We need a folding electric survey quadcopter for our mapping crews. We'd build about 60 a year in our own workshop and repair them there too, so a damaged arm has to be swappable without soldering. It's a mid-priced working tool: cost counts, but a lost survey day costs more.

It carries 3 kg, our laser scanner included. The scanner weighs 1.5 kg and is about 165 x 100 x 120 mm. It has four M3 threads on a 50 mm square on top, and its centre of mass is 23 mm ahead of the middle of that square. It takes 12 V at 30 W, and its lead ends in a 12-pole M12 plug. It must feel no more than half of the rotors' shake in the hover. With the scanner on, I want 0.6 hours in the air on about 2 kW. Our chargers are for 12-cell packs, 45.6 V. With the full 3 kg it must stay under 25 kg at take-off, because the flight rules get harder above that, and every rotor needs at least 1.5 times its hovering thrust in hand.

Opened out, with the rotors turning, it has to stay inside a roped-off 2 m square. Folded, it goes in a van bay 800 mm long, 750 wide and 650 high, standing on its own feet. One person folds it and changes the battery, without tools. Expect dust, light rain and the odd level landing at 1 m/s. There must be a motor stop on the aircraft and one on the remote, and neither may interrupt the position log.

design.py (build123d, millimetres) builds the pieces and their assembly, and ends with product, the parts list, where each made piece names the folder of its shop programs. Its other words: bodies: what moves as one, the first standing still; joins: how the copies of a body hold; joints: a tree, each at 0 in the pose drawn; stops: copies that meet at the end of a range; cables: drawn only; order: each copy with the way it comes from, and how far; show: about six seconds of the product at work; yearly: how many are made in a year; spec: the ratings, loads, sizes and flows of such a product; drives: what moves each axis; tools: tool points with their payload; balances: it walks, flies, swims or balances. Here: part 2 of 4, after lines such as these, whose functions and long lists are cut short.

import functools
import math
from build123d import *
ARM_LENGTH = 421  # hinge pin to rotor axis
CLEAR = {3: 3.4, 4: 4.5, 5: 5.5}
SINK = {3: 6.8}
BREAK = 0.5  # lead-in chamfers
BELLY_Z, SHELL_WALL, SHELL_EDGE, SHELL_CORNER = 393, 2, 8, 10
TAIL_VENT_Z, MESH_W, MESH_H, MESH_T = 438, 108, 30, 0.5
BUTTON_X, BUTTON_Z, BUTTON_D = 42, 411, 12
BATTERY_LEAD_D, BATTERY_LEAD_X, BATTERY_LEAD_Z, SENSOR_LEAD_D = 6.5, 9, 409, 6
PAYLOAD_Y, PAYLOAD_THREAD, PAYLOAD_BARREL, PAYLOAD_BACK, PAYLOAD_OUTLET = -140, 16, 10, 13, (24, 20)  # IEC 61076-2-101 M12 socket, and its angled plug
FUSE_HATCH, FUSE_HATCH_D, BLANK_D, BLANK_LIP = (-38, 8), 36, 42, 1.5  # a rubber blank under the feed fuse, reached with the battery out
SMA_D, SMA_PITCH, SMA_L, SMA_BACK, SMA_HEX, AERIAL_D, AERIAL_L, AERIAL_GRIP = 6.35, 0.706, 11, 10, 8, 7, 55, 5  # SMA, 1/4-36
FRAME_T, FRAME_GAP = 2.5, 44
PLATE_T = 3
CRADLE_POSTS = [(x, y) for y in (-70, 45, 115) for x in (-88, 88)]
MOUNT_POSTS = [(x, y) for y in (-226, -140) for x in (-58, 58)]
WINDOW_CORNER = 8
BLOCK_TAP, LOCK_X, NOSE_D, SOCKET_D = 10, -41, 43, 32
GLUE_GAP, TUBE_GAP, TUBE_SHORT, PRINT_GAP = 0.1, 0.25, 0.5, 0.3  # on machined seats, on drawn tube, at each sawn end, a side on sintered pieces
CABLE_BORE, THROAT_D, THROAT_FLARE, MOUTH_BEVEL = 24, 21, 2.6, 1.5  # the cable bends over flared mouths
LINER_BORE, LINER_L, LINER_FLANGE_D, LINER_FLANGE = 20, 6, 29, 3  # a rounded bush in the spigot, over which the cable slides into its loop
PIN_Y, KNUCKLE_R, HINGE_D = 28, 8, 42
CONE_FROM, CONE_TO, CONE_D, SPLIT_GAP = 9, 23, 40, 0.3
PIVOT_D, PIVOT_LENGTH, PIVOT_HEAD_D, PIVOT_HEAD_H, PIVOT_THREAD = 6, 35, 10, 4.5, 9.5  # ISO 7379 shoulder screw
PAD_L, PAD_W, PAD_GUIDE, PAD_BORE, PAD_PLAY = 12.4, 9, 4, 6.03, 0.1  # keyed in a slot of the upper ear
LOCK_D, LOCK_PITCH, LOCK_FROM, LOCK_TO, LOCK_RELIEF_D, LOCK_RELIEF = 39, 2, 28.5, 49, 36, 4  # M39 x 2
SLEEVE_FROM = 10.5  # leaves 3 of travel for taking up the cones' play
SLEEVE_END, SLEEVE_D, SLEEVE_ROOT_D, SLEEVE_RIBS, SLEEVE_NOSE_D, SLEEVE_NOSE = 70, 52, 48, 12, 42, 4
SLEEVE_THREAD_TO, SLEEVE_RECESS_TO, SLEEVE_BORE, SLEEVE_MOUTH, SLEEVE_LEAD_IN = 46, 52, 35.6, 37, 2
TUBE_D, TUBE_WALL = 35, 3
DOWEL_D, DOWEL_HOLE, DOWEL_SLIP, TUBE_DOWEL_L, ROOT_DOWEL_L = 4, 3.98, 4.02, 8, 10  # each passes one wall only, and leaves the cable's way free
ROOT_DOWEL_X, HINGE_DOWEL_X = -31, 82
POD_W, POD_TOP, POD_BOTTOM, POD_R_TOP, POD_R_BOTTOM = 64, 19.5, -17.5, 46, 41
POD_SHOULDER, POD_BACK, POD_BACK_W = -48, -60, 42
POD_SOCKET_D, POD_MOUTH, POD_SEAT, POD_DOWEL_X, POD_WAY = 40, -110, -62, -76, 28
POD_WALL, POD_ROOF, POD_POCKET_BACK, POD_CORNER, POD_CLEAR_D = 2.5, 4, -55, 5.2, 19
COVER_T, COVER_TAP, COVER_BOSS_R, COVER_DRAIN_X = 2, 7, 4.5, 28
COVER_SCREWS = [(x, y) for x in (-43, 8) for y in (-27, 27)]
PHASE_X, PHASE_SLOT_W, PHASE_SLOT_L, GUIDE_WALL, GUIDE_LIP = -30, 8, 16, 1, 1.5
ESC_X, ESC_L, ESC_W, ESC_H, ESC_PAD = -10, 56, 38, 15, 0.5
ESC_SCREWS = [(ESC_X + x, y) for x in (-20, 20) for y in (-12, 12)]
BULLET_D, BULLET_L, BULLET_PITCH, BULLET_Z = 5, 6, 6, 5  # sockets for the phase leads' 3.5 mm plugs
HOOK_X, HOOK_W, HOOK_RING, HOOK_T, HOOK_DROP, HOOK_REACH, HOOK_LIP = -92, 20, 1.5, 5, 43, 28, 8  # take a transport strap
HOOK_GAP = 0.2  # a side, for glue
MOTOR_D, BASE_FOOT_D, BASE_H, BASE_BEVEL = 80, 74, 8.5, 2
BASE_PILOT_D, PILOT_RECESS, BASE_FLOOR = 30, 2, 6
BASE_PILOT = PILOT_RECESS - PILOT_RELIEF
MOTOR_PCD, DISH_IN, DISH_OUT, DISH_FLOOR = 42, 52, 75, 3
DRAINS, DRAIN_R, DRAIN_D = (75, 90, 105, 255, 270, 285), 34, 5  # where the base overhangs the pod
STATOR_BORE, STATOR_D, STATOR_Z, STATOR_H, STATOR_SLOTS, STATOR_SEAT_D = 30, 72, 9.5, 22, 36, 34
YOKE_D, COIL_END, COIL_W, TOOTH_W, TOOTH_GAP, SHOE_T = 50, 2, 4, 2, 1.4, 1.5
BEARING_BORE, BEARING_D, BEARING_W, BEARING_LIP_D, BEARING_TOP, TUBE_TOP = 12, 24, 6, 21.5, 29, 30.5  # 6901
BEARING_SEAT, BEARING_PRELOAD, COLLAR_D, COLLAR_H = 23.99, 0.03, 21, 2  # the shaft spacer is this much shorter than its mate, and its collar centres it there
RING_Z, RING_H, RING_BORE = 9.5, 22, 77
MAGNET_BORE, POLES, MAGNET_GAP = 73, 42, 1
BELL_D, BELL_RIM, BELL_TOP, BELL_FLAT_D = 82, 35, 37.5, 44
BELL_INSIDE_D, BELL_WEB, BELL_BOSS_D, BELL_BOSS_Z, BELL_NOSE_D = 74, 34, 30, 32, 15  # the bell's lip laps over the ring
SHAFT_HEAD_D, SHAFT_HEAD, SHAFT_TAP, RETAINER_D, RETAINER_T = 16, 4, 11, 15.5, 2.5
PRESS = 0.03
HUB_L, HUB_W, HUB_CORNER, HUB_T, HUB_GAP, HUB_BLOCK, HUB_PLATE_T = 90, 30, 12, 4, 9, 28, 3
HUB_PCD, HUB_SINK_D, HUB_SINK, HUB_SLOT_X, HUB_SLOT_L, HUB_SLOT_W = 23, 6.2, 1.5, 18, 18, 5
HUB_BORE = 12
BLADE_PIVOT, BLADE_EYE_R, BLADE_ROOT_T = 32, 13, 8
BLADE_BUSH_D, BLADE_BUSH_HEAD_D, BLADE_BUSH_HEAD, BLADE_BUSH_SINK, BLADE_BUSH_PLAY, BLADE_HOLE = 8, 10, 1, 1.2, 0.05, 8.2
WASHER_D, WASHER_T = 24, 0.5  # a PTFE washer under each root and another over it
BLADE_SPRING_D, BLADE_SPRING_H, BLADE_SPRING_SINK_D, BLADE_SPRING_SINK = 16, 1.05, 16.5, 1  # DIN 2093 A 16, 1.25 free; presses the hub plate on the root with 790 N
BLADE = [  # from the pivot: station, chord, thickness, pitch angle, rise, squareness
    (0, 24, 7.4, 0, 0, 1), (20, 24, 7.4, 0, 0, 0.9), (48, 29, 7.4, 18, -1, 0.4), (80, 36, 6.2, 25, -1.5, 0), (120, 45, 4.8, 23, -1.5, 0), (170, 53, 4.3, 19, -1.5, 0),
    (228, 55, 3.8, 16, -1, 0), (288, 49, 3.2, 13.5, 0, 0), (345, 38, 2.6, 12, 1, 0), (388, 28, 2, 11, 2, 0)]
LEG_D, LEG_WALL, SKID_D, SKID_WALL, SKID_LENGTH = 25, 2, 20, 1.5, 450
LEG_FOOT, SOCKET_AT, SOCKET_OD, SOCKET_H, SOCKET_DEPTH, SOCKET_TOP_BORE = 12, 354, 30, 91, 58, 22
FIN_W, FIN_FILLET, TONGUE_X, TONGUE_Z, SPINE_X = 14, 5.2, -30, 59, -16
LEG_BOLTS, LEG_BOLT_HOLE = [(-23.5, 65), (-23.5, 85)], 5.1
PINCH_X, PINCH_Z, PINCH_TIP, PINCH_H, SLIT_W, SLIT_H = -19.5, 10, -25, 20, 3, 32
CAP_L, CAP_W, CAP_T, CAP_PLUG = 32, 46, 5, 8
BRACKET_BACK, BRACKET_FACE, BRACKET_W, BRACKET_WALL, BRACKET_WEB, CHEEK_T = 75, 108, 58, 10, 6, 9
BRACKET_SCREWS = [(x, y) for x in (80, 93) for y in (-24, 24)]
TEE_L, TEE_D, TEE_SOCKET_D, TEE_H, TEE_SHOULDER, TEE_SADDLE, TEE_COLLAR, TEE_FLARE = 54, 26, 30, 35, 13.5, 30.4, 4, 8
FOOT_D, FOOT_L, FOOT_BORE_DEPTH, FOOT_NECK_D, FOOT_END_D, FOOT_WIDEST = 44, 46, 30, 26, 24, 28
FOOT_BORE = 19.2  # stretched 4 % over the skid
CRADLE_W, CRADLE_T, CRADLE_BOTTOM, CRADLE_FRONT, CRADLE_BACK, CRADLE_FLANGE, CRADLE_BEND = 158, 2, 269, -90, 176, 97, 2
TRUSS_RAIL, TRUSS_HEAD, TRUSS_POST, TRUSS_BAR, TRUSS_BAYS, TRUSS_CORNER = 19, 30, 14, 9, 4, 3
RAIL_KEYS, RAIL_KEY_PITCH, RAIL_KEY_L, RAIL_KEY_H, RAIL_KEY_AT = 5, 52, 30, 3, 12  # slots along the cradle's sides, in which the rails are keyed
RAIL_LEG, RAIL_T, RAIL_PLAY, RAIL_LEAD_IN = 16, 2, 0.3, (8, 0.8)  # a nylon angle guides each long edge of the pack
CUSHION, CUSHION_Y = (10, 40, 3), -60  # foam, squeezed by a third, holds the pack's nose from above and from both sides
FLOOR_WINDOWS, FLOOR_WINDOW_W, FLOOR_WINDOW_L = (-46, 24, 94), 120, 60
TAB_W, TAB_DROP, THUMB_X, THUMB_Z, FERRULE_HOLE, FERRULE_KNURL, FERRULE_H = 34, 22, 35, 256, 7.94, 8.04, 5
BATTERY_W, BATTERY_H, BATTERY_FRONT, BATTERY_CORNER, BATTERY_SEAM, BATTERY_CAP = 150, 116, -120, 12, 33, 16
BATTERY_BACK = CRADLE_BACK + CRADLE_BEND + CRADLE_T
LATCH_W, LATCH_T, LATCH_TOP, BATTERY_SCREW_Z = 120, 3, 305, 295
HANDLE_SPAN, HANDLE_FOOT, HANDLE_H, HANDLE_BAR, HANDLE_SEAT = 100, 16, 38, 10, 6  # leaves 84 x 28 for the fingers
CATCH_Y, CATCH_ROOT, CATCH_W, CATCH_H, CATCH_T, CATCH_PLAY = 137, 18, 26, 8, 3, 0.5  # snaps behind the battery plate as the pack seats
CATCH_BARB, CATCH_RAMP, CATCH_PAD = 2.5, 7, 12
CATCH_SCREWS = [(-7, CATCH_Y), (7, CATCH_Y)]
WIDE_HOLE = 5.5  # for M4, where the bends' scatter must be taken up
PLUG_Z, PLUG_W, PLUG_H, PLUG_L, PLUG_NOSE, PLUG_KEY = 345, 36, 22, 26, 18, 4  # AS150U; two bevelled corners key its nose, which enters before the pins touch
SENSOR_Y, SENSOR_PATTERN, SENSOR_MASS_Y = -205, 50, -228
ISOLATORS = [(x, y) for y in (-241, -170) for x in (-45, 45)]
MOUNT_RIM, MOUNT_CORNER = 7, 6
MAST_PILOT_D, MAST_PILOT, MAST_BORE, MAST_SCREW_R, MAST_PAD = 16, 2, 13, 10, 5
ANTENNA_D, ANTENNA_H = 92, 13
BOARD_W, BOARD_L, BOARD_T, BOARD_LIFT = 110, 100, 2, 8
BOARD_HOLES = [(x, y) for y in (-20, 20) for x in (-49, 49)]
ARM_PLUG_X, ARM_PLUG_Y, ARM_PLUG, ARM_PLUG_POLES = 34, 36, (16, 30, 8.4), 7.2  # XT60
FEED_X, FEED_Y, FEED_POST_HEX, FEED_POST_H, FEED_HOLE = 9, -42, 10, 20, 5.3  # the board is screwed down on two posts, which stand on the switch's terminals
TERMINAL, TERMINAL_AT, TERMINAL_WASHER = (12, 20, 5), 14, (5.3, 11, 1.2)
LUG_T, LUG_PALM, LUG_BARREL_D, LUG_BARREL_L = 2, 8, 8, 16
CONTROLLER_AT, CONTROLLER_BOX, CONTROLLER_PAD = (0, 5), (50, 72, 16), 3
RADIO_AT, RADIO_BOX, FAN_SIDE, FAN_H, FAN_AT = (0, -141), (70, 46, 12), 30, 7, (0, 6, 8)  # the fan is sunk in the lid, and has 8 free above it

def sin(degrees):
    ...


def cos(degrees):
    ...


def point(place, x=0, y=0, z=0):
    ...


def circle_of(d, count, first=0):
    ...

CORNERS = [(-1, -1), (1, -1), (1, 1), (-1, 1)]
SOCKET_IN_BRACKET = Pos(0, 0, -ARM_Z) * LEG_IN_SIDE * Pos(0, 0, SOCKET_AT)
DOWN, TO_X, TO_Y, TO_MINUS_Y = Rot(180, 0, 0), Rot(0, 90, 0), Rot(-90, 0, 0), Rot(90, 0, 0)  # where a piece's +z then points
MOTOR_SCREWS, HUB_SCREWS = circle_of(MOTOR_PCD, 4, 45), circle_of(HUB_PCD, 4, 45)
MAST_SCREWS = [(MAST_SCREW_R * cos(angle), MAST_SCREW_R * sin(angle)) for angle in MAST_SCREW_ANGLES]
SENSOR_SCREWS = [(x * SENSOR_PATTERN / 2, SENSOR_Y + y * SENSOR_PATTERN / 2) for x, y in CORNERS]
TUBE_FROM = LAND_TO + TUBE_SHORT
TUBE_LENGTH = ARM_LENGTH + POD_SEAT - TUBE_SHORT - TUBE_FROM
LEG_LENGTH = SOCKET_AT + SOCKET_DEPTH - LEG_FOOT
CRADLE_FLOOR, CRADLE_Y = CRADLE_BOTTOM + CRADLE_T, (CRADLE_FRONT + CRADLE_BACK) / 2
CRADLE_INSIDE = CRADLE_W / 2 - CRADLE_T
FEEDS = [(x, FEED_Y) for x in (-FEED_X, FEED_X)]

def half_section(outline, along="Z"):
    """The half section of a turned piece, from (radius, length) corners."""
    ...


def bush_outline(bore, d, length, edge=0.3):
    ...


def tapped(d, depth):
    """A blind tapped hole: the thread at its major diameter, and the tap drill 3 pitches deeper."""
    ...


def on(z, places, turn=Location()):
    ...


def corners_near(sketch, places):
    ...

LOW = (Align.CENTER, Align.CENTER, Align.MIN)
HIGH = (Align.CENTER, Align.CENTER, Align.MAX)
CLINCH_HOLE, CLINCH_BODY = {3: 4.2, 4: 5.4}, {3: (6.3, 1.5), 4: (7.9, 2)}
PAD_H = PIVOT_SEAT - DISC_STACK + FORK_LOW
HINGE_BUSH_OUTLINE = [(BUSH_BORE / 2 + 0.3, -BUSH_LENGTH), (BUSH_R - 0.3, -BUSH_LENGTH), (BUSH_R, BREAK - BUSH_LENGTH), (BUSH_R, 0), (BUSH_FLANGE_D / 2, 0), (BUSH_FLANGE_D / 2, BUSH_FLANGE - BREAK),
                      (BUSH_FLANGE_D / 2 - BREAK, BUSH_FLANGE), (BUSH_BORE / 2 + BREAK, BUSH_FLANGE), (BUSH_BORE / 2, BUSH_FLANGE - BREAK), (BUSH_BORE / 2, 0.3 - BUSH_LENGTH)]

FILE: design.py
def make_hinge_bush():
    with BuildPart() as bush:
        revolve(half_section(HINGE_BUSH_OUTLINE), Axis.Z)
    return bush.part


def make_cable_bush():
    r = CABLE_BORE / 2 - PRINT_GAP / 2
    with BuildPart() as bush:
        with BuildSketch(Plane.XZ) as section:
            Polygon((LINER_BORE / 2, -LINER_L), (r - 0.3, -LINER_L), (r, 0.3 - LINER_L), (r, 0), (LINER_FLANGE_D / 2, 0), (LINER_FLANGE_D / 2, LINER_FLANGE), (LINER_BORE / 2, LINER_FLANGE), align=None)
            fillet(corners_near(section, [(LINER_BORE / 2, LINER_FLANGE)]), LINER_FLANGE)
        revolve(axis=Axis.Z)
    return bush.part


def make_friction_pad():
    """The disc springs press it on one bush's flange, and so the other flange on the fork: 2.6 kN, which gives about 5 N m."""
    with BuildPart() as pad:
        with BuildSketch():
            SlotOverall(PAD_L - PAD_PLAY, PAD_W - PAD_PLAY, rotation=90)
        extrude(amount=PAD_H)
        Hole(PAD_BORE / 2)
    return pad.part


SLEEVE_SECTION = [(d / 2 * cos(360 * (k + share) / SLEEVE_RIBS), d / 2 * sin(360 * (k + share) / SLEEVE_RIBS))
                  for k in range(SLEEVE_RIBS) for d, share in ((SLEEVE_ROOT_D, -0.36), (SLEEVE_D, -0.27), (SLEEVE_D, 0.27), (SLEEVE_ROOT_D, 0.36))]
CONE_SLOPE = (HINGE_D - CONE_D) / 2 / (CONE_TO - CONE_FROM)
SLEEVE_OUTLINE = [(HINGE_D / 2 - CONE_SLOPE * (SLEEVE_FROM - CONE_FROM), SLEEVE_FROM), (SLEEVE_D / 2 - 1, SLEEVE_FROM), (SLEEVE_D / 2 + 0.5, SLEEVE_FROM + 1.5), (SLEEVE_D / 2 + 0.5, SLEEVE_END - SLEEVE_NOSE), (SLEEVE_NOSE_D / 2, SLEEVE_END),
                  (SLEEVE_BORE / 2, SLEEVE_END), (SLEEVE_BORE / 2, SLEEVE_RECESS_TO + SLEEVE_LEAD_IN), (SLEEVE_MOUTH / 2, SLEEVE_RECESS_TO), (CONE_D / 2, SLEEVE_RECESS_TO), (CONE_D / 2, SLEEVE_THREAD_TO), (LOCK_D / 2, SLEEVE_THREAD_TO),
                  (LOCK_D / 2, LOCK_FROM), (CONE_D / 2 + 0.1, LOCK_FROM - 0.6), (CONE_D / 2 + 0.1, CONE_TO - 0.1 / CONE_SLOPE)]


def make_sleeve():
    with BuildPart() as sleeve:
        with BuildSketch(Plane.YZ.offset(SLEEVE_FROM)):
            Polygon(*SLEEVE_SECTION, align=None)
        extrude(amount=SLEEVE_END - SLEEVE_FROM)
        revolve(half_section(SLEEVE_OUTLINE, "X"), Axis.X, mode=Mode.INTERSECT)
    return sleeve.part


def tube(d, wall, length, dowels=()):
    with BuildPart() as part:
        with BuildSketch(Plane.YZ):
            Circle(d / 2)
            Circle(d / 2 - wall, mode=Mode.SUBTRACT)
        extrude(amount=length)
        for x in dowels:
            with Locations(Pos(x, 0, -d / 2) * DOWN):
                Hole(DOWEL_D / 2, 2 * wall)
    return part.part


TUBE_DOWELS = (HINGE_DOWEL_X - TUBE_FROM, ARM_LENGTH + POD_DOWEL_X - TUBE_FROM)  # reamed in line and without play, so that they set the rotor upright


def make_arm_tube():
    return tube(TUBE_D, TUBE_WALL, TUBE_LENGTH, TUBE_DOWELS)


def make_hook():
    outer = POD_SOCKET_D / 2 + HOOK_GAP + HOOK_RING
    with BuildPart() as hook:
        with BuildSketch(Plane.YZ) as profile:
            Polygon((outer, 0), (outer - HOOK_T - 4, 0), (outer - HOOK_T - 4, -outer), (outer - HOOK_T, -outer - 4), (outer - HOOK_T, HOOK_T - HOOK_DROP), (outer - HOOK_REACH + 3, HOOK_T - HOOK_DROP - 1),
                    (outer - HOOK_REACH + 3, HOOK_LIP - HOOK_DROP), (outer - HOOK_REACH, HOOK_LIP - HOOK_DROP), (outer - HOOK_REACH, -HOOK_DROP), (outer, -HOOK_DROP), align=None)
            fillet(corners_near(profile, [(outer, -HOOK_DROP), (outer - HOOK_REACH, -HOOK_DROP), (outer - HOOK_T, HOOK_T - HOOK_DROP)]), 3)
            Circle(outer)
            Circle(outer - HOOK_RING, mode=Mode.SUBTRACT)
        extrude(amount=HOOK_W / 2, both=True)
    return hook.part


# ================================================================ pod
def pod_plan(radius):
    with BuildSketch() as plan:
        Polygon((0, POD_W / 2), (POD_SHOULDER, POD_W / 2), (POD_BACK, POD_BACK_W / 2), (POD_BACK, -POD_BACK_W / 2), (POD_SHOULDER, -POD_W / 2), (0, -POD_W / 2), align=None)
        fillet(plan.vertices().group_by(Axis.X)[1], 10)
        Circle(radius)
        Rectangle(200, POD_W, mode=Mode.INTERSECT)
    return plan.sketch


def pod_pocket():
    with BuildSketch() as pocket:
        Circle(POD_R_BOTTOM - POD_WALL)
        Rectangle(-POD_POCKET_BACK, POD_W, align=(Align.MAX, Align.CENTER))
        Rectangle(200, POD_W - 2 * POD_WALL, mode=Mode.INTERSECT)
        for x, y in COVER_SCREWS:
            with Locations((x - (10 if x < 0 else 0), y + math.copysign(10, y))):
                RectangleRounded(2 * COVER_BOSS_R + (20 if x < 0 else 0), 2 * COVER_BOSS_R + 20, COVER_BOSS_R - 0.5, mode=Mode.SUBTRACT)
        offset(amount=-POD_CORNER)
        offset(amount=POD_CORNER)
    return pocket.sketch


def make_pod():
    plan, pocket = pod_plan(POD_R_TOP + 1), pod_pocket()
    with BuildPart() as pod:
        with Locations((0, 0, POD_BOTTOM)):
            Cone(POD_R_BOTTOM, POD_R_TOP, POD_TOP - POD_BOTTOM, align=LOW, rotation=(0, 0, 180))
            Box(-POD_BACK, POD_W, POD_TOP - POD_BOTTOM, align=(Align.MAX, Align.CENTER, Align.MIN))
        extrude(plan, POD_TOP + 1, both=True, mode=Mode.INTERSECT)
        with Locations(Pos(POD_MOUTH, 0, 0) * TO_X):
            Cylinder(POD_SOCKET_D / 2, POD_BACK - POD_MOUTH, align=LOW)
        with Locations(Pos(POD_MOUTH, 0, 0) * Rot(0, -90, 0)):
            CounterSinkHole((TUBE_D + TUBE_GAP) / 2, (TUBE_D + TUBE_GAP) / 2 + BREAK, POD_SEAT - POD_MOUTH, 90)
            Hole(POD_WAY / 2, POD_POCKET_BACK - POD_MOUTH + 2)
        extrude(Pos(0, 0, POD_BOTTOM) * pocket, POD_TOP - POD_ROOF - POD_BOTTOM, dir=(0, 0, 1), mode=Mode.SUBTRACT)
        with Locations((0, 0, POD_TOP)):
            CounterBoreHole(BEARING_D / 2, BASE_PILOT_D / 2, PILOT_RECESS, PILOT_RECESS + WASHER_T)  # the lower step seats the bearings' wave washer
            Hole(POD_CLEAR_D / 2, POD_ROOF)
            with Locations(*MOTOR_SCREWS):
                Hole(CLEAR[4] / 2, POD_ROOF)
        with BuildSketch(Plane.XY.offset(POD_TOP)), Locations((PHASE_X, 0)):
            SlotOverall(PHASE_SLOT_L, PHASE_SLOT_W, rotation=90)
        extrude(amount=-POD_ROOF, mode=Mode.SUBTRACT)
        with Locations(*on(POD_BOTTOM, COVER_SCREWS, DOWN)):
            tapped(3, COVER_TAP)
        with Locations(Pos(POD_DOWEL_X, 0, -POD_SOCKET_D / 2) * DOWN):
            Hole(DOWEL_HOLE / 2, TUBE_DOWEL_L)
    return pod.part


def make_pod_cover():
    plan = pod_plan(POD_R_BOTTOM)
    with BuildPart() as cover:
        with BuildSketch():
            add(plan)
            offset(amount=-0.3)
        extrude(amount=COVER_T)
        with Locations(*COVER_SCREWS, *ESC_SCREWS, (COVER_DRAIN_X, 0)):
            Hole(CLEAR[3] / 2)
    return cover.part


def make_lead_guide():
    """Lines the slot through pod and motor base, so that the phase leads don't chafe."""
    with BuildPart() as guide:
        for grow, height, mode in ((-PRINT_GAP, POD_ROOF + DISH_FLOOR + 1, Mode.ADD), (GUIDE_LIP, -GUIDE_LIP, Mode.ADD), (-PRINT_GAP - GUIDE_WALL, 10, Mode.SUBTRACT)):
            with BuildSketch():
                SlotOverall(PHASE_SLOT_L + 2 * grow, PHASE_SLOT_W + 2 * grow, rotation=90)
            extrude(amount=height, both=mode == Mode.SUBTRACT, mode=mode)
    return guide.part


# ================================================================ motor
BASE_PILOT_R, STATOR_SEAT_R = BASE_PILOT_D / 2 - 0.025, STATOR_BORE / 2 - 0.025
BASE_OUTLINE = [(BEARING_SEAT / 2 + 0.3, -BASE_PILOT), (BASE_PILOT_R - 0.3, -BASE_PILOT), (BASE_PILOT_R, 0.3 - BASE_PILOT), (BASE_PILOT_R, 0), (BASE_FOOT_D / 2, 0), (MOTOR_D / 2, BASE_BEVEL), (MOTOR_D / 2, BASE_H),
                (STATOR_SEAT_D / 2, BASE_H), (STATOR_SEAT_D / 2, STATOR_Z), (STATOR_SEAT_R, STATOR_Z), (STATOR_SEAT_R, TUBE_TOP - BREAK), (STATOR_SEAT_R - BREAK, TUBE_TOP),
                (BEARING_LIP_D / 2, TUBE_TOP), (BEARING_LIP_D / 2, BEARING_TOP), (BEARING_SEAT / 2, BEARING_TOP), (BEARING_SEAT / 2, 0.3 - BASE_PILOT)]
RING_TOP = RING_Z + RING_H
RING_SEAT_D = MOTOR_D + GLUE_GAP
BELL_OUTLINE = [(BEARING_BORE / 2, BEARING_TOP), (BELL_D / 2 - 0.2, BEARING_TOP), (BELL_D / 2, BEARING_TOP + 0.2),
                (BELL_D / 2, BELL_RIM - 0.8), (BELL_D / 2 - 1, BELL_RIM), (BELL_FLAT_D / 2, BELL_TOP), (SHAFT_HEAD_D / 2 + 0.2, BELL_TOP), (SHAFT_HEAD_D / 2 + 0.2, BELL_TOP - SHAFT_HEAD / 2), (BEARING_BORE / 2, BELL_TOP - SHAFT_HEAD / 2)]
BELL_STEPS = [(RING_SEAT_D, BELL_NOSE_D, RING_TOP), (BELL_INSIDE_D, BELL_NOSE_D, BELL_BOSS_Z), (BELL_INSIDE_D, BELL_BOSS_D, BELL_WEB)]  # of its hollow: outer, inner, roof
RING_OUTLINE = bush_outline(RING_BORE, MOTOR_D, RING_H)
SPACER_H = BEARING_TOP + PILOT_RECESS - 2 * BEARING_W
SPACER_OUTLINE = bush_outline(BEARING_LIP_D, BEARING_D - 0.1, SPACER_H, 0.2)
SHAFT_SPACER_H, SHAFT_SPACER_R = SPACER_H - BEARING_PRELOAD, BEARING_BORE / 2 + 0.05
SHAFT_SPACER_OUTLINE = [(SHAFT_SPACER_R, 0), (RETAINER_D / 2, 0), (RETAINER_D / 2, COLLAR_H), (COLLAR_D / 2, COLLAR_H), (COLLAR_D / 2, 2 * COLLAR_H), (RETAINER_D / 2, 2 * COLLAR_H),
                        (RETAINER_D / 2, SHAFT_SPACER_H), (SHAFT_SPACER_R + BREAK, SHAFT_SPACER_H), (SHAFT_SPACER_R, SHAFT_SPACER_H - BREAK)]
RETAINER_OUTLINE = bush_outline(CLEAR[5], RETAINER_D, RETAINER_T)
SHAFT_END, SHAFT_NECK = BREAK - PILOT_RECESS, BELL_TOP - SHAFT_HEAD / 2  # it ends short, so that the retainer clamps the inner rings
SHAFT_HEAD_R = SHAFT_HEAD_D / 2 - 0.025
SHAFT_OUTLINE = [(0, SHAFT_END), (BEARING_BORE / 2 - BREAK, SHAFT_END), (BEARING_BORE / 2, SHAFT_END + BREAK), (BEARING_BORE / 2, BEARING_TOP + BREAK), ((BEARING_BORE + PRESS) / 2, BEARING_TOP + BREAK),
                 ((BEARING_BORE + PRESS) / 2, SHAFT_NECK), (SHAFT_HEAD_R, SHAFT_NECK), (SHAFT_HEAD_R, SHAFT_NECK + SHAFT_HEAD - BREAK), (SHAFT_HEAD_R - BREAK, SHAFT_NECK + SHAFT_HEAD), (0, SHAFT_NECK + SHAFT_HEAD)]
DRAIN_HOLES = [(DRAIN_R * cos(a), DRAIN_R * sin(a)) for a in DRAINS]


def make_motor_base():
    with BuildPart() as base:
        revolve(half_section(BASE_OUTLINE), Axis.Z)
        for inner, floor in ((STATOR_SEAT_D, BASE_FLOOR), (DISH_IN, DISH_FLOOR)):  # room for the winding and its leads
            with BuildSketch(Plane.XY.offset(floor)):
                Circle(DISH_OUT / 2)
                Circle(inner / 2, mode=Mode.SUBTRACT)
            extrude(amount=BASE_H - floor, mode=Mode.SUBTRACT)
        with BuildSketch(), Locations((PHASE_X, 0)):
            SlotOverall(PHASE_SLOT_L, PHASE_SLOT_W, rotation=90)
        extrude(amount=BASE_H, mode=Mode.SUBTRACT)
        for d, places in ((4, MOTOR_SCREWS), (DRAIN_D, DRAIN_HOLES)):
            with Locations(*on(BASE_H, places)):
                Hole(d / 2, BASE_H)
    return base.part


def make_bell():
    with BuildPart() as bell:
        revolve(half_section(BELL_OUTLINE), Axis.Z)
        for outer, inner, roof in BELL_STEPS:
            with BuildSketch(Plane.XY.offset(roof)):
                Circle(outer / 2)
                Circle(inner / 2, mode=Mode.SUBTRACT)
            extrude(amount=-RING_H, mode=Mode.SUBTRACT)
        with Locations(*on(BELL_TOP, HUB_SCREWS)):
            Hole(1.5, RING_H)  # M3 through
    return bell.part


def make_rotor_ring():
    with BuildPart() as ring:
        revolve(half_section(RING_OUTLINE), Axis.Z)
    return ring.part


def make_shaft():
    with BuildPart() as shaft:
        revolve(half_section(SHAFT_OUTLINE), Axis.Z)
        with Locations(Pos(0, 0, SHAFT_END) * DOWN):
            tapped(5, SHAFT_TAP)
    return shaft.part


def make_bearing_spacer():
    with BuildPart() as spacer:
        revolve(half_section(SPACER_OUTLINE), Axis.Z)
    return spacer.part


def make_shaft_spacer():
    with BuildPart() as spacer:
        revolve(half_section(SHAFT_SPACER_OUTLINE), Axis.Z)
    return spacer.part


def make_retainer():
    with BuildPart() as retainer:
        revolve(half_section(RETAINER_OUTLINE), Axis.Z)
    return retainer.part


# ================================================================ propeller
PIVOTS = [(-BLADE_PIVOT, 0), (BLADE_PIVOT, 0)]
HUB_PILOT = SHAFT_HEAD / 2 + 0.3
BLADE_SPRING_Z = HUB_T + HUB_GAP + HUB_PLATE_T - BLADE_SPRING_SINK
BLADE_BUSH_TOP, BLADE_BUSH_STEP, BLADE_BUSH_END_R = BLADE_SPRING_Z + BLADE_SPRING_H - BLADE_BUSH_SINK, HUB_T + HUB_GAP - WASHER_T - BLADE_BUSH_SINK, (BLADE_BUSH_D - BLADE_BUSH_PLAY) / 2
BLADE_BUSH_OUTLINE = [(0, -BLADE_BUSH_HEAD), (BLADE_BUSH_HEAD_D / 2, -BLADE_BUSH_HEAD), (BLADE_BUSH_HEAD_D / 2, 0), (BLADE_BUSH_D / 2, 0), (BLADE_BUSH_D / 2, BLADE_BUSH_STEP - 2 * BREAK),
                      (BLADE_BUSH_END_R, BLADE_BUSH_STEP), (BLADE_BUSH_END_R, BLADE_BUSH_TOP - 0.3), (BLADE_BUSH_END_R - 0.3, BLADE_BUSH_TOP), (0, BLADE_BUSH_TOP)]


def make_hub():
    with BuildPart() as hub:
        with BuildSketch():
            RectangleRounded(HUB_L, HUB_W, HUB_CORNER)
        extrude(amount=HUB_T)
        Box(HUB_BLOCK, HUB_W, HUB_T + HUB_GAP, align=LOW)
        with Locations(DOWN):
            Hole(SHAFT_HEAD_D / 2, HUB_PILOT)
        Hole(HUB_BORE / 2)
        with Locations(*HUB_SCREWS):
            Hole(CLEAR[3] / 2)
        with Locations(*on(0, PIVOTS, DOWN)):  # the bushes are pressed in from below, and stand as studs for washers and blades
            CounterBoreHole((BLADE_BUSH_D - PRESS) / 2, BLADE_BUSH_HEAD_D / 2 + 0.1, BLADE_BUSH_SINK, HUB_T)
    return hub.part


def make_hub_plate():
    with BuildPart() as plate:
        with BuildSketch():
            RectangleRounded(HUB_L, HUB_W, HUB_CORNER)
            with GridLocations(2 * HUB_SLOT_X, 0, 2, 1):
                SlotOverall(HUB_SLOT_L, HUB_SLOT_W, rotation=90, mode=Mode.SUBTRACT)
        extrude(amount=HUB_PLATE_T)
        with Locations(*on(HUB_PLATE_T, HUB_SCREWS)):
            CounterBoreHole(CLEAR[3] / 2, HUB_SINK_D / 2, HUB_SINK, HUB_PLATE_T)
        with Locations(*on(HUB_PLATE_T, PIVOTS)):  # its ends slide on the bushes, so that the springs clamp the roots
            CounterBoreHole(BLADE_BUSH_D / 2, BLADE_SPRING_SINK_D / 2, BLADE_SPRING_SINK, HUB_PLATE_T)
    return plate.part


def make_blade_bush():
    with BuildPart() as bush:
        revolve(half_section(BLADE_BUSH_OUTLINE), Axis.Z)
        Hole(2)  # M4 through
    return bush.part


def blade_stations(count=20):
    """The blade's table at even steps, on smooth curves through its rows."""
    stations = [row[0] for row in BLADE]
    curves = [Edge.make_spline([(row[0], row[i], 0) for row in BLADE], parameters=stations) for i in range(1, 6)]
    places = [stations[-1] * k / (count - 1) for k in range(count)]
    return [(x, *(curve.geom_adaptor().Value(x).Y() for curve in curves)) for x in places]


def aerofoil(x, chord, thick, pitch, rise, square, hand):
    """A section with its leading edge toward hand * y, blended toward the root's rounded rectangle by square."""
    square, points = min(max(square, 0), 1), []
    for turn in range(-90, 270, 15):
        c, s = cos(turn), sin(turn)
        foil = 0.9 * (s * (1 + 0.45 * c) + 0.4 * s * s)
        slab = s * (1 + 0.45 * c * c)
        y = chord / 2 * c
        points.append((x, hand * y, rise + y * sin(pitch) / cos(pitch) + thick / 2 * (foil + (slab - foil) * square)))
    return Face(Wire([Edge.make_spline(points, periodic=True, parameters=list(range(len(points) + 1)))]))


def blade(hand):
    with BuildPart() as part:
        with BuildSketch(Plane.XZ):  # the eye
            with BuildLine():
                rim = ThreePointArc((BLADE_EYE_R - 0.6, -BLADE_ROOT_T / 2), (BLADE_EYE_R, 0), (BLADE_EYE_R - 0.6, BLADE_ROOT_T / 2))
                Polyline(rim @ 1, (0, BLADE_ROOT_T / 2), (0, -BLADE_ROOT_T / 2), rim @ 0)
            make_face()
        revolve(axis=Axis.Z)
        loft([aerofoil(*row, hand) for row in blade_stations()])
        Hole(BLADE_HOLE / 2)
    return part.part


def make_blade_ccw():
    return blade(1)


def make_blade_cw():
    return blade(-1)


# ================================================================ landing gear
CHEEK_IN = FIN_W / 2 + 0.1
BRACKET_BOLTS = [point(SOCKET_IN_BRACKET, x, 0, z)[::2] for x, z in LEG_BOLTS]  # x, z
BOLT_SINK_D, BOLT_SINK = 9, 5


def make_leg_bracket():
    with BuildPart() as bracket:
        with BuildSketch() as plan:
            with Locations((BRACKET_FACE, 0)):
                Rectangle(BRACKET_FACE - BRACKET_BACK, BRACKET_W, align=(Align.MAX, Align.CENTER))
                with GridLocations(0, 2 * CHEEK_IN + CHEEK_T, 1, 2):
                    Rectangle(40, CHEEK_T, align=(Align.MIN, Align.CENTER))
            fillet(corners_near(plan, [(BRACKET_FACE, y * at) for y in (-1, 1) for at in (CHEEK_IN, CHEEK_IN + CHEEK_T)]), 3.2)
            with Locations((BRACKET_FACE - BRACKET_WEB, 0)):
                RectangleRounded(60, BRACKET_W - 2 * BRACKET_WALL, 8, align=(Align.MAX, Align.CENTER), mode=Mode.SUBTRACT)
        extrude(amount=FRAME_GAP / 2, both=True)
        with Locations(SOCKET_IN_BRACKET * Pos(SPINE_X - 0.3, 0, SOCKET_H / 2)):  # the cheeks end along the leg
            Box(60, 60, 200, align=(Align.MIN, Align.CENTER, Align.CENTER), mode=Mode.SUBTRACT)
        for turn in (Location(), DOWN):
            with Locations(*(turn * place for place in on(FRAME_GAP / 2, BRACKET_SCREWS))):
                tapped(4, BLOCK_TAP)
        with Locations(*(Pos(x, -CHEEK_IN - CHEEK_T, z) * TO_MINUS_Y for x, z in BRACKET_BOLTS)):
            CounterBoreHole(CLEAR[5] / 2, BOLT_SINK_D / 2, BOLT_SINK, CHEEK_T + 1)
            Hole(2.5, 2 * (CHEEK_IN + CHEEK_T))  # M5 in the far cheek
    return bracket.part


def make_leg_socket():
    with BuildPart() as socket:
        with BuildSketch() as section:
            Circle(SOCKET_OD / 2)
            Rectangle(-TONGUE_X, FIN_W, align=(Align.MAX, Align.CENTER))
            fillet(corners_near(section, [(-SOCKET_OD / 2, y * FIN_W / 2) for y in (-1, 1)]), FIN_FILLET)
        extrude(amount=SOCKET_H)
        with BuildSketch(Plane.XZ) as relief:  # parts the fin into a tongue and a pinch lug
            Polygon((-40, -1), (PINCH_TIP, -1), (PINCH_TIP, PINCH_H), (SPINE_X - 1, PINCH_H), (SPINE_X - 1, TONGUE_Z), (-40, TONGUE_Z), align=None)
            fillet(relief.vertices().group_by(Axis.X)[-1] + corners_near(relief, [(PINCH_TIP, PINCH_H)]), 3.5)
        extrude(amount=FIN_W, both=True, mode=Mode.SUBTRACT)
        with Locations(DOWN):
            CounterSinkHole((LEG_D + TUBE_GAP) / 2, (LEG_D + TUBE_GAP) / 2 + BREAK, SOCKET_DEPTH, 90)
        Hole(SOCKET_TOP_BORE / 2)
        with BuildSketch(Plane.YZ):
            SlotOverall(2 * SLIT_H, SLIT_W, rotation=90)
        extrude(amount=TONGUE_X, mode=Mode.SUBTRACT)
        with Locations(*(Pos(x, -FIN_W / 2, z) * TO_MINUS_Y for x, z in LEG_BOLTS)):
            Hole(LEG_BOLT_HOLE / 2, FIN_W)
        with Locations(Pos(PINCH_X, -FIN_W / 2, PINCH_Z) * TO_MINUS_Y):
            Hole(CLEAR[4] / 2, FIN_W / 2)
            Hole(2, FIN_W)  # M4 beyond the slit
    return socket.part


def make_leg_cap():
    with BuildPart() as cap:
        with BuildSketch():
            RectangleRounded(CAP_L - 2, CAP_W, 4)
        extrude(amount=CAP_T)
        chamfer(cap.edges().group_by(Axis.Z)[-1], 1)
        Cylinder(SOCKET_TOP_BORE / 2 - PRINT_GAP, CAP_PLUG, align=HIGH)
        chamfer(cap.edges().group_by(Axis.Z)[0], BREAK)
        Cylinder(SOCKET_TOP_BORE / 2 - 2.5, CAP_PLUG, align=HIGH, mode=Mode.SUBTRACT)
    return cap.part


def make_leg():
    return tube(LEG_D, LEG_WALL, LEG_LENGTH)


def make_skid():
    return tube(SKID_D, SKID_WALL, SKID_LENGTH)

def make_tee():
    with BuildPart() as tee:
        Cylinder(TEE_D / 2, TEE_L, rotation=(90, 0, 0))
        chamfer(tee.edges().filter_by(GeomType.CIRCLE), 1)
        with BuildPart():  # the saddle flares from the socket out along the skid
            with BuildSketch(Plane.XZ):
                half = [(TEE_D / 2, 0), (TEE_SADDLE / 2, TEE_SHOULDER), (TEE_SADDLE / 2, TEE_H)]
                Polygon(*half, *((-x, z) for x, z in reversed(half)), align=None)
            extrude(amount=TEE_L / 2 - TEE_COLLAR, both=True)
            with BuildSketch(Plane.XZ) as flare:
                Polygon((0, 0), (TEE_L, 0), (TEE_L, TEE_SHOULDER), (TEE_SOCKET_D / 2, TEE_SHOULDER), (TEE_SOCKET_D / 2, TEE_H), (0, TEE_H), align=None)
                fillet(corners_near(flare, [(TEE_SOCKET_D / 2, TEE_SHOULDER)]), TEE_FLARE)
            revolve(axis=Axis.Z, mode=Mode.INTERSECT)
        for d, depth, place in ((SKID_D, TEE_L / 2, Pos(0, TEE_L / 2, 0) * TO_Y), (SKID_D, TEE_L / 2, Pos(0, -TEE_L / 2, 0) * TO_MINUS_Y), (LEG_D, TEE_H - LEG_FOOT, Pos(0, 0, TEE_H))):
            with Locations(place):
                CounterSinkHole((d + TUBE_GAP) / 2, (d + TUBE_GAP) / 2 + BREAK, depth, 90)
    return tee.part


def make_foot():
    with BuildPart() as foot:
        with BuildSketch(Plane.XZ):
            with BuildLine():
                neck = Polyline((FOOT_END_D / 2, FOOT_L), (0, FOOT_L), (0, FOOT_BORE_DEPTH), (FOOT_BORE / 2, FOOT_BORE_DEPTH), (FOOT_BORE / 2, 1.5), (SKID_D / 2 + 0.8, 0), (FOOT_NECK_D / 2, 0), (FOOT_D / 2 - 2, FOOT_WIDEST - 9))
                ThreePointArc(neck @ 1, (FOOT_D / 2, FOOT_WIDEST), neck @ 0)
            make_face()
        revolve(axis=Axis.Z)
    return foot.part


# ================================================================ battery cradle
def truss_windows():
    """The triangular and parallelogram windows of a cradle side, in (y, z)."""
    y0, y1, z0, z1 = CRADLE_FRONT + TRUSS_POST, CRADLE_BACK - TRUSS_POST, CRADLE_BOTTOM + TRUSS_RAIL, BELLY_Z - TRUSS_HEAD
    bay = (y1 - y0) / TRUSS_BAYS
    with BuildSketch() as windows:
        with Locations(((y0 + y1) / 2, (z0 + z1) / 2)):
            Rectangle(y1 - y0, z1 - z0)
        for k in range(TRUSS_BAYS):
            lean = 1 if k else -1
            with Locations((y0 + bay * (k + 0.5), (z0 + z1) / 2)):
                Rectangle(200, TRUSS_BAR, rotation=math.degrees(math.atan2(z1 - z0, lean * bay)), mode=Mode.SUBTRACT)
        fillet(windows.vertices(), TRUSS_CORNER)
    return windows.sketch


def rail_keys(gap):
    with BuildSketch() as keys:
        with GridLocations(RAIL_KEY_PITCH, 0, RAIL_KEYS, 1):
            SlotOverall(RAIL_KEY_L - 2 * gap, RAIL_KEY_H - 2 * gap)
    return keys.sketch


def side_openings():
    """The truss's windows and two rows of slots, in (y, z)."""
    windows, slots = truss_windows(), rail_keys(0)
    with BuildSketch() as openings:
        add(windows)
        with Locations((CRADLE_Y, CRADLE_FLOOR + RAIL_KEY_AT), (CRADLE_Y, BELLY_Z - RAIL_KEY_AT)):
            add(slots)
    return openings.sketch


def floor_windows():
    with BuildSketch() as windows:
        with Locations(*((0, y) for y in FLOOR_WINDOWS)):
            RectangleRounded(FLOOR_WINDOW_W, FLOOR_WINDOW_L, WINDOW_CORNER)
    return windows.sketch


THUMBS = [(-THUMB_X, THUMB_Z), (THUMB_X, THUMB_Z)]
BATTERY_SCREWS = [(-HANDLE_SPAN / 2, BATTERY_SCREW_Z), (HANDLE_SPAN / 2, BATTERY_SCREW_Z)]
CONTACTS = [(-BATTERY_LEAD_X, 0), (BATTERY_LEAD_X, 0)]
CATCH_Z = CRADLE_BOTTOM - CATCH_H + CATCH_T  # top of its arm


def make_cradle():
    sides, floor = side_openings(), floor_windows()
    outer, inner, r, t = CRADLE_W / 2, CRADLE_INSIDE, CRADLE_BEND, CRADLE_T
    with BuildPart() as cradle:
        with BuildSketch(Plane.XZ.offset(-CRADLE_BACK)) as hat:
            half = [(outer, CRADLE_BOTTOM), (outer, BELLY_Z - t), (CRADLE_FLANGE, BELLY_Z - t), (CRADLE_FLANGE, BELLY_Z), (inner, BELLY_Z), (inner, CRADLE_FLOOR)]
            Polygon(*half, *((-x, z) for x, z in reversed(half)), align=None)
            for radius, bends in ((r + t, (half[0], half[4])), (r, (half[1], half[5]))):
                fillet(corners_near(hat, [(side * x, z) for x, z in bends for side in (-1, 1)]), radius)
        extrude(amount=CRADLE_BACK - CRADLE_FRONT)
        with BuildSketch(*(Plane.YZ.offset(x) for x, z in THUMBS)) as tab:
            corners = [(CRADLE_BACK - 1, CRADLE_BOTTOM), (BATTERY_BACK - t, CRADLE_BOTTOM), (BATTERY_BACK - t, CRADLE_BOTTOM - TAB_DROP), (BATTERY_BACK, CRADLE_BOTTOM - TAB_DROP), (BATTERY_BACK, CRADLE_FLOOR), (CRADLE_BACK - 1, CRADLE_FLOOR)]
            Polygon(*corners, align=None)
            fillet(corners_near(tab, [corners[1]]), r)
            fillet(corners_near(tab, [corners[4]]), r + t)
        extrude(amount=TAB_W / 2, both=True)
        extrude(Plane.YZ * sides, CRADLE_W, both=True, mode=Mode.SUBTRACT)
        extrude(Pos(0, 0, CRADLE_BOTTOM) * floor, 2 * t, both=True, mode=Mode.SUBTRACT)
        with Locations(*on(BELLY_Z, CRADLE_POSTS)):
            Hole(WIDE_HOLE / 2, t)
        with Locations(*(Pos(x, BATTERY_BACK, z) * TO_Y for x, z in THUMBS)):
            Hole(CLINCH_HOLE[4] / 2, t)
        with Locations(*on(CRADLE_FLOOR, CATCH_SCREWS)):
            CounterSinkHole(CLEAR[3] / 2, SINK[3] / 2, t, 90)
    return cradle.part


def make_battery_rail():
    """Lies along y, with its heel on the origin; it fits all four corners of the cradle."""
    keys, half, side, (ramp, drop) = rail_keys(PRINT_GAP / 2), (CRADLE_BACK - CRADLE_FRONT) / 2, CRADLE_INSIDE - BATTERY_W / 2 - RAIL_PLAY, RAIL_LEAD_IN
    with BuildPart() as rail:
        with BuildSketch(Plane.XZ) as angle:
            Rectangle(RAIL_LEG, RAIL_LEG, align=(Align.MAX, Align.MIN))
            fillet(corners_near(angle, [(0, 0)]), CRADLE_BEND + PRINT_GAP)
            with Locations((-side, RAIL_T)):
                RectangleRounded(2 * RAIL_LEG, 2 * RAIL_LEG, CRADLE_BEND, align=(Align.MAX, Align.MIN), mode=Mode.SUBTRACT)
        extrude(amount=half, both=True)
        for end in (-1, 1):  # lead-ins
            for y, grow in ((half, drop), (half - 2 * ramp, -drop)):
                with BuildSketch(Plane.XZ.offset(end * y)), Locations((grow - side, RAIL_T - grow)):
                    RectangleRounded(2 * RAIL_LEG, 2 * RAIL_LEG, 2 * CRADLE_BEND, align=(Align.MAX, Align.MIN))
            loft(mode=Mode.SUBTRACT)
        extrude(Plane.YZ * Pos(0, RAIL_KEY_AT) * keys, CRADLE_T, dir=(1, 0, 0))
    return rail.part


def make_battery_cushion():
    with BuildPart() as cushion:
        with BuildSketch():
            RectangleRounded(*CUSHION[:2], 2)
        extrude(amount=CUSHION[2])
    return cushion.part


def make_battery_plate():
    """Lies in (x, z), from the battery's tail down over the cradle's tabs, with a notch for the catch."""
    bottom = CRADLE_BOTTOM - TAB_DROP
    with BuildPart() as plate:
        with BuildSketch():
            with Locations((0, (bottom + LATCH_TOP) / 2)):
                RectangleRounded(LATCH_W, LATCH_TOP - bottom, 6)
            with Locations((0, CATCH_Z)):
                RectangleRounded(CATCH_W + 8, 2 * TAB_DROP, 2, align=(Align.CENTER, Align.MAX), mode=Mode.SUBTRACT)
        extrude(amount=LATCH_T)
        for d, places in ((FERRULE_HOLE, THUMBS), (CLEAR[4], BATTERY_SCREWS)):
            with Locations(*places):
                Hole(d / 2)
    return plate.part


def make_battery_catch():
    """A springy arm under the cradle's floor. The battery plate rides over its ramp; a thumb on its pad lets the pack go."""
    front, root, barb = CATCH_Y - CATCH_ROOT / 2, CATCH_Y + CATCH_ROOT / 2, BATTERY_BACK + LATCH_T + CATCH_PLAY
    tip, under, crest = barb + CATCH_RAMP + CATCH_PAD, CRADLE_BOTTOM - CATCH_H, CATCH_Z + CATCH_BARB
    with BuildPart() as catch:
        with BuildSketch(Plane.YZ) as side:
            Polygon((front, under), (tip, under), (tip, CATCH_Z), (barb + CATCH_RAMP + 1, CATCH_Z), (barb + 1, crest), (barb, crest), (barb, CATCH_Z), (root, CATCH_Z), (root, CRADLE_BOTTOM), (front, CRADLE_BOTTOM), align=None)
            fillet(corners_near(side, [(root, CATCH_Z)]), CATCH_T)
        extrude(amount=CATCH_W / 2, both=True)
        fillet(catch.edges().filter_by(Axis.Z).group_by(Axis.Y)[-1], 5)
        with Locations(*on(CRADLE_BOTTOM, CATCH_SCREWS)):
            Hole(CLEAR[3] / 2, CATCH_H)
    return catch.part


# ================================================================ sensor mount
def mount_plate(places, windows, holes, sunk_from):
    with BuildPart() as plate:
        with BuildSketch() as outline:
            for group in ([p for p in places if p in ISOLATORS], [p for p in places if p not in ISOLATORS]):
                xs, ys = [x for x, y in group], [y for x, y in group]
                with Locations((0, (max(ys) + min(ys)) / 2)):
                    Rectangle(2 * (max(xs) + MOUNT_RIM), max(ys) - min(ys) + 2 * MOUNT_RIM)
            fillet(outline.vertices(), MOUNT_CORNER)
            for y, width, length in windows:
                with Locations((0, y)):
                    RectangleRounded(width, length, MOUNT_CORNER - 2, mode=Mode.SUBTRACT)
        extrude(amount=PLATE_T)
        with Locations(*on(PLATE_T, holes[1])):
            Hole(holes[0] / 2, PLATE_T)
        with Locations(*on(sunk_from, ISOLATORS, Location() if sunk_from else DOWN)):
            CounterSinkHole(CLEAR[3] / 2, SINK[3] / 2, PLATE_T, 90)
    return plate.part


def make_mount_top():
    return mount_plate(ISOLATORS + MOUNT_POSTS, [(-175, 64, 112)], (CLEAR[4], MOUNT_POSTS), PLATE_T)


def make_mount_bottom():
    return mount_plate(ISOLATORS + SENSOR_SCREWS, [(SENSOR_Y, 80, 32), (SENSOR_Y - 31, 34, 10), (SENSOR_Y + 29, 34, 10)], (CLEAR[3], SENSOR_SCREWS), 0)


# ================================================================ electrics
def make_power_board():
    with BuildPart() as board:
        with BuildSketch():
            Rectangle(BOARD_W, BOARD_L)
        extrude(amount=BOARD_T)
        for d, places in ((3.2, BOARD_HOLES), (FEED_HOLE, FEEDS), (2.7, [(x * ARM_PLUG_X + pole * ARM_PLUG_POLES / 2, y * ARM_PLUG_Y) for x, y in CORNERS for pole in (-1, 1)])):
            with Locations(*places):
                Hole(d / 2)
    return board.part


def make_controller_pad():
    with BuildPart() as pad:
        with BuildSketch():
            RectangleRounded(*CONTROLLER_BOX[:2], 4)
            RectangleRounded(CONTROLLER_BOX[0] - 20, CONTROLLER_BOX[1] - 20, 4, mode=Mode.SUBTRACT)
        extrude(amount=CONTROLLER_PAD)
    return pad.part


# ================================================================ bought parts
def hex_socket(z, across, depth):
    with Locations((0, 0, z)):
        add(Solid.extrude(Face(Wire.make_polygon(circle_of(across / cos(30), 6))), (0, 0, -depth)), mode=Mode.SUBTRACT)


@functools.cache
def make_screw(kind, d, length):
    tip = [(d / 2, 0.12 * d - length), (0.38 * d, -length), (0, -length)]
    head = {"ISO7380": [(0, 0.55 * d), (0.39 * d, 0.55 * d), (0.86 * d, 0.22 * d), (0.95 * d, 0.08 * d), (0.95 * d, 0), (d / 2, 0)],
            "ISO4762": [(0, d), (0.68 * d + 0.45, d), (0.75 * d + 0.5, 0.9 * d), (0.75 * d + 0.5, 0), (d / 2, 0)],
            "ISO10642": [(0, 0), (1.12 * d, 0), (d / 2, -0.62 * d)]}[kind]
    with BuildPart() as screw:
        revolve(half_section(head + tip), Axis.Z)
        hex_socket(head[0][1], {3: 2.5, 4: 3, 5: 4}[d] if kind == "ISO4762" else {3: 2, 4: 2.5, 5: 3}[d], 0.4 * d)
    return screw.part


def make_shoulder_screw():
    with BuildPart() as screw:
        Cylinder(PIVOT_HEAD_D / 2, PIVOT_HEAD_H, align=LOW)
        Cylinder(PIVOT_D / 2 - 0.012, PIVOT_LENGTH, align=HIGH)
        Cylinder(2.5, PIVOT_LENGTH + PIVOT_THREAD, align=HIGH)
        hex_socket(PIVOT_HEAD_H, 3, 2.5)
    return screw.part


def make_thumb_screw():
    with BuildPart() as screw:
        revolve(half_section([(0, 12), (6, 12), (6.5, 11.5), (6.5, FERRULE_H), (2, FERRULE_H), (2, -8), (0, -8)]), Axis.Z)
    return screw.part


def make_ferrule():
    with BuildPart() as ferrule:
        Cylinder(5.5, FERRULE_H, align=LOW)
        Cylinder(FERRULE_KNURL / 2, LATCH_T - 0.5, align=HIGH)
        Hole(WIDE_HOLE / 2)
    return ferrule.part


def make_handle():
    with BuildPart() as handle:
        with BuildSketch(Plane.XZ):
            RectangleRounded(HANDLE_SPAN + HANDLE_FOOT, 2 * HANDLE_H, 16)
            RectangleRounded(HANDLE_SPAN - HANDLE_FOOT, 2 * (HANDLE_H - HANDLE_BAR), 8, mode=Mode.SUBTRACT)
            Rectangle(2 * HANDLE_SPAN, HANDLE_H, align=(Align.CENTER, Align.MIN), mode=Mode.INTERSECT)
        extrude(amount=HANDLE_FOOT / 2, both=True)
        fillet(handle.faces().filter_by(Axis.Y).edges().filter_by(lambda edge: edge.center().Z > 1), 3)
        with Locations(*((x, 0, HANDLE_H) for x, z in BATTERY_SCREWS)):
            CounterBoreHole(CLEAR[4] / 2, 4.2, HANDLE_H - HANDLE_SEAT, HANDLE_H)
    return handle.part


def make_ring(bore, d, height, align=LOW):
    with BuildPart() as ring:
        Cylinder(d / 2, height, align=align)
        Hole(bore / 2)
    return ring.part


def make_dowel(length):
    with BuildPart() as dowel:
        Cylinder(DOWEL_D / 2, length, align=LOW)
        chamfer(dowel.edges().filter_by(GeomType.CIRCLE), 0.4)
    return dowel.part


def make_lock_nut(d):
    across, hexagon, height = {3: (5.5, 2.4, 4), 5: (8, 4.7, 6.2)}[d]
    with BuildPart() as nut:
        with BuildSketch():
            RegularPolygon(across / 2, 6, major_radius=False)
        extrude(amount=hexagon)
        Cylinder(across / 2 - 0.15, height, align=LOW)
        Hole(d / 2)
    return nut.part


def make_hexagon_spacer(d, across, length, stud, depth):
    with BuildPart() as spacer:
        with BuildSketch():
            RegularPolygon(across / 2, 6, major_radius=False)
        extrude(amount=length)
        Cylinder(d / 2, stud, align=HIGH)
        with Locations((0, 0, length)):
            Hole(d / 2, depth)
    return spacer.part


def make_terminal():
    """Its M5 hole is on the origin, and its root toward +y."""
    with BuildPart() as terminal:
        with Locations((0, TERMINAL_AT, 0)):
            Box(*TERMINAL, align=(Align.CENTER, Align.MAX, Align.MAX))
        Hole(2.5)
    return terminal.part


def make_lug():
    with BuildPart() as lug:
        with BuildSketch():
            Circle(TERMINAL[0] / 2)
            Rectangle(TERMINAL[0], LUG_PALM + LUG_T, align=(Align.CENTER, Align.MIN))
        extrude(amount=LUG_T)
        with Locations(Pos(0, LUG_PALM, LUG_T - LUG_BARREL_D / 2) * TO_Y):
            Cylinder(LUG_BARREL_D / 2 - 0.1, LUG_BARREL_L, align=LOW)  # as crimped on its lead
        Hole(FEED_HOLE / 2)
    return lug.part


def make_clinch_nut(d):
    with BuildPart() as nut:
        Cylinder(CLINCH_BODY[d][0] / 2, CLINCH_BODY[d][1], align=LOW)
        Cylinder(CLINCH_HOLE[d] / 2, 0.9, align=HIGH)
        Hole(d / 2)
    return nut.part


def make_o_ring(bore, cord):
    with BuildPart() as ring:
        Torus((bore + cord) / 2, cord / 2)
    return ring.part


def make_blank():
    r, neck, lip = BLANK_D / 2, FUSE_HATCH_D / 2, BLANK_LIP
    with BuildPart() as blank:
        revolve(half_section([(0, -lip), (r - 1, -lip), (r, 0), (neck, 0), (neck, SHELL_WALL), (neck + lip, SHELL_WALL), (neck, SHELL_WALL + lip), (neck - 2, SHELL_WALL + lip), (neck - 2, 0), (0, 0)]), Axis.Z)
    return blank.part


def make_aerial_socket():
    with BuildPart() as socket:
        with BuildSketch():
            RegularPolygon(SMA_HEX / 2, 6, major_radius=False)
        extrude(amount=2)
        Cylinder(2, SMA_BACK, align=LOW)
        Cylinder(SMA_D / 2, SMA_L, align=HIGH)
    return socket.part


def make_aerial():
    r, tip = AERIAL_D / 2, AERIAL_GRIP - AERIAL_L
    with BuildPart() as aerial:
        revolve(half_section([(0, 0), (SMA_D / 2, 0), (SMA_D / 2, AERIAL_GRIP), (r + 1, AERIAL_GRIP), (r + 1, -AERIAL_GRIP), (r, -2 * AERIAL_GRIP), (r - BREAK, tip + 1), (r - 1.5, tip), (0, tip)]), Axis.Z)
    return aerial.part


def make_mesh():
    with BuildPart() as mesh:  # the weave is drawn as slats
        with BuildSketch():
            Rectangle(MESH_W, MESH_H)
            with GridLocations(0, 3, 1, 8):
                Rectangle(MESH_W - 4, 2, mode=Mode.SUBTRACT)
        extrude(amount=MESH_T)
    return mesh.part


def make_stator():
    with BuildPart() as stator:
        with BuildSketch():
            Circle(STATOR_D / 2)
            Circle(STATOR_D / 2 - SHOE_T, mode=Mode.SUBTRACT)
            with PolarLocations(STATOR_D / 2, STATOR_SLOTS, 180 / STATOR_SLOTS):
                Rectangle(4 * SHOE_T, TOOTH_GAP, mode=Mode.SUBTRACT)
            with PolarLocations((STATOR_D + YOKE_D) / 4 - 0.75, STATOR_SLOTS):
                Rectangle((STATOR_D - YOKE_D) / 2, TOOTH_W)
            Circle(YOKE_D / 2)
            Circle(STATOR_BORE / 2, mode=Mode.SUBTRACT)
        extrude(amount=STATOR_H)
        with BuildSketch(Plane.YZ.offset(YOKE_D / 2 + 0.5), mode=Mode.PRIVATE) as turns:
            with Locations((0, STATOR_H / 2)):
                RectangleRounded(COIL_W, STATOR_H + 2 * COIL_END, 1.5)
        coil = Solid.extrude(Plane.YZ.offset(YOKE_D / 2 + 0.5) * turns.sketch_local.face(), ((STATOR_D - YOKE_D) / 2 - SHOE_T - 1, 0, 0))
        with PolarLocations(0, STATOR_SLOTS):
            add(coil)
    return stator.part


def make_magnets():
    with BuildPart() as magnets:
        with BuildSketch():
            Circle(RING_BORE / 2 - 0.025)
            Circle(MAGNET_BORE / 2, mode=Mode.SUBTRACT)
            with PolarLocations(MAGNET_BORE / 2, POLES):
                Rectangle(3, MAGNET_GAP, mode=Mode.SUBTRACT)
        extrude(amount=STATOR_H)
    return magnets.part


def make_case(size, screws=(), corner=3):
    """A boxed electronic unit standing on z = 0, with M3 holes underneath."""
    with BuildPart() as case:
        with BuildSketch():
            RectangleRounded(*size[:2], corner)
        extrude(amount=size[2])
        chamfer(case.edges().group_by(Axis.Z)[-1], 0.8)
        if screws:
            with Locations(*on(0, screws, DOWN)):
                Hole(1.5, 6)
    return case.part


def make_speed_controller():
    case = make_case((ESC_L, ESC_W, ESC_H), [(x - ESC_X, y) for x, y in ESC_SCREWS])
    with BuildPart() as controller:
        add(case)
        with Locations(Pos(ESC_L / 2, 0, BULLET_Z) * TO_X), GridLocations(0, BULLET_PITCH, 1, 3):
            Cylinder(BULLET_D / 2, BULLET_L, align=LOW)
    return controller.part


def make_thermal_pad():
    with BuildPart() as pad:
        Box(ESC_L, ESC_W, ESC_PAD, align=LOW)
        with Locations(*((x - ESC_X, y) for x, y in ESC_SCREWS)):
            Hole(CLEAR[3] / 2)
    return pad.part


def make_radio():
    case = make_case(RADIO_BOX)
    with BuildPart() as radio:
        add(case)
        with Locations(FAN_AT):
            Box(FAN_SIDE, FAN_SIDE, FAN_H, align=LOW)
            Cylinder(FAN_SIDE / 2 - 1, FAN_H, align=LOW, mode=Mode.SUBTRACT)
            Cylinder(6, FAN_H - 1, align=LOW)
            with PolarLocations(9, 7):
                Box(8.5, 1, FAN_H - 2, align=LOW, rotation=(0, 0, 25))
    return radio.part


def make_button():
    with BuildPart() as button:
        revolve(half_section([(0, 3), (4, 3), (4, 1.5), (6, 1.5), (7, 0.5), (7, 0), (BUTTON_D / 2, 0), (BUTTON_D / 2, -10), (5, -10), (5, -14), (0, -14)]), Axis.Z)
        with Locations((-2.5, 0, -14), (2.5, 0, -14)):
            Box(1, 0.6, 5, align=HIGH)
    return button.part


def make_panel_nut(d, across):
    with BuildPart() as nut:
        with BuildSketch():
            RegularPolygon(across / 2, 6, major_radius=False)
        extrude(amount=2.5)
        Hole(d / 2)
    return nut.part


def make_payload_socket():
    with BuildPart() as socket:
        revolve(half_section([(0, PAYLOAD_BACK), (7, PAYLOAD_BACK), (7, 3), (10, 3), (10, 0), (PAYLOAD_THREAD / 2, 0), (PAYLOAD_THREAD / 2, -PAYLOAD_BARREL), (6, -PAYLOAD_BARREL), (6, -2), (0, -2)]), Axis.Z)
    return socket.part


def make_payload_plug():
    reach, drop = PAYLOAD_OUTLET
    with BuildPart() as plug:
        revolve(half_section([(0, 6), (6, 6), (6, 0), (7.5, 0), (7.5, -10), (6.5, -10), (6.5, -drop - 5), (5, -drop - 6.5), (0, -drop - 6.5)]), Axis.Z)
        with Locations(Pos(0, 0, -drop) * TO_MINUS_Y):
            Cylinder(4.5, reach, align=LOW)
    return plug.part


def make_antenna():
    with BuildPart() as antenna:
        Cylinder(ANTENNA_D / 2, ANTENNA_H, align=LOW)
        fillet(antenna.edges().filter_by(GeomType.CIRCLE), 4)
        with Locations(DOWN):
            Hole(MAST_PILOT_D / 2, MAST_PILOT + BREAK)
        with Locations(*on(0, MAST_SCREWS, DOWN)):
            Hole(1.5, 7)
    return antenna.part


def plug_nose(grow):
    half_w, half_h = PLUG_W / 2 - 3 + grow, PLUG_H / 2 - 4 + grow
    with BuildSketch() as nose:
        Rectangle(2 * half_w, 2 * half_h)
        chamfer(nose.vertices().group_by(Axis.Y)[0], PLUG_KEY)
    return nose.sketch
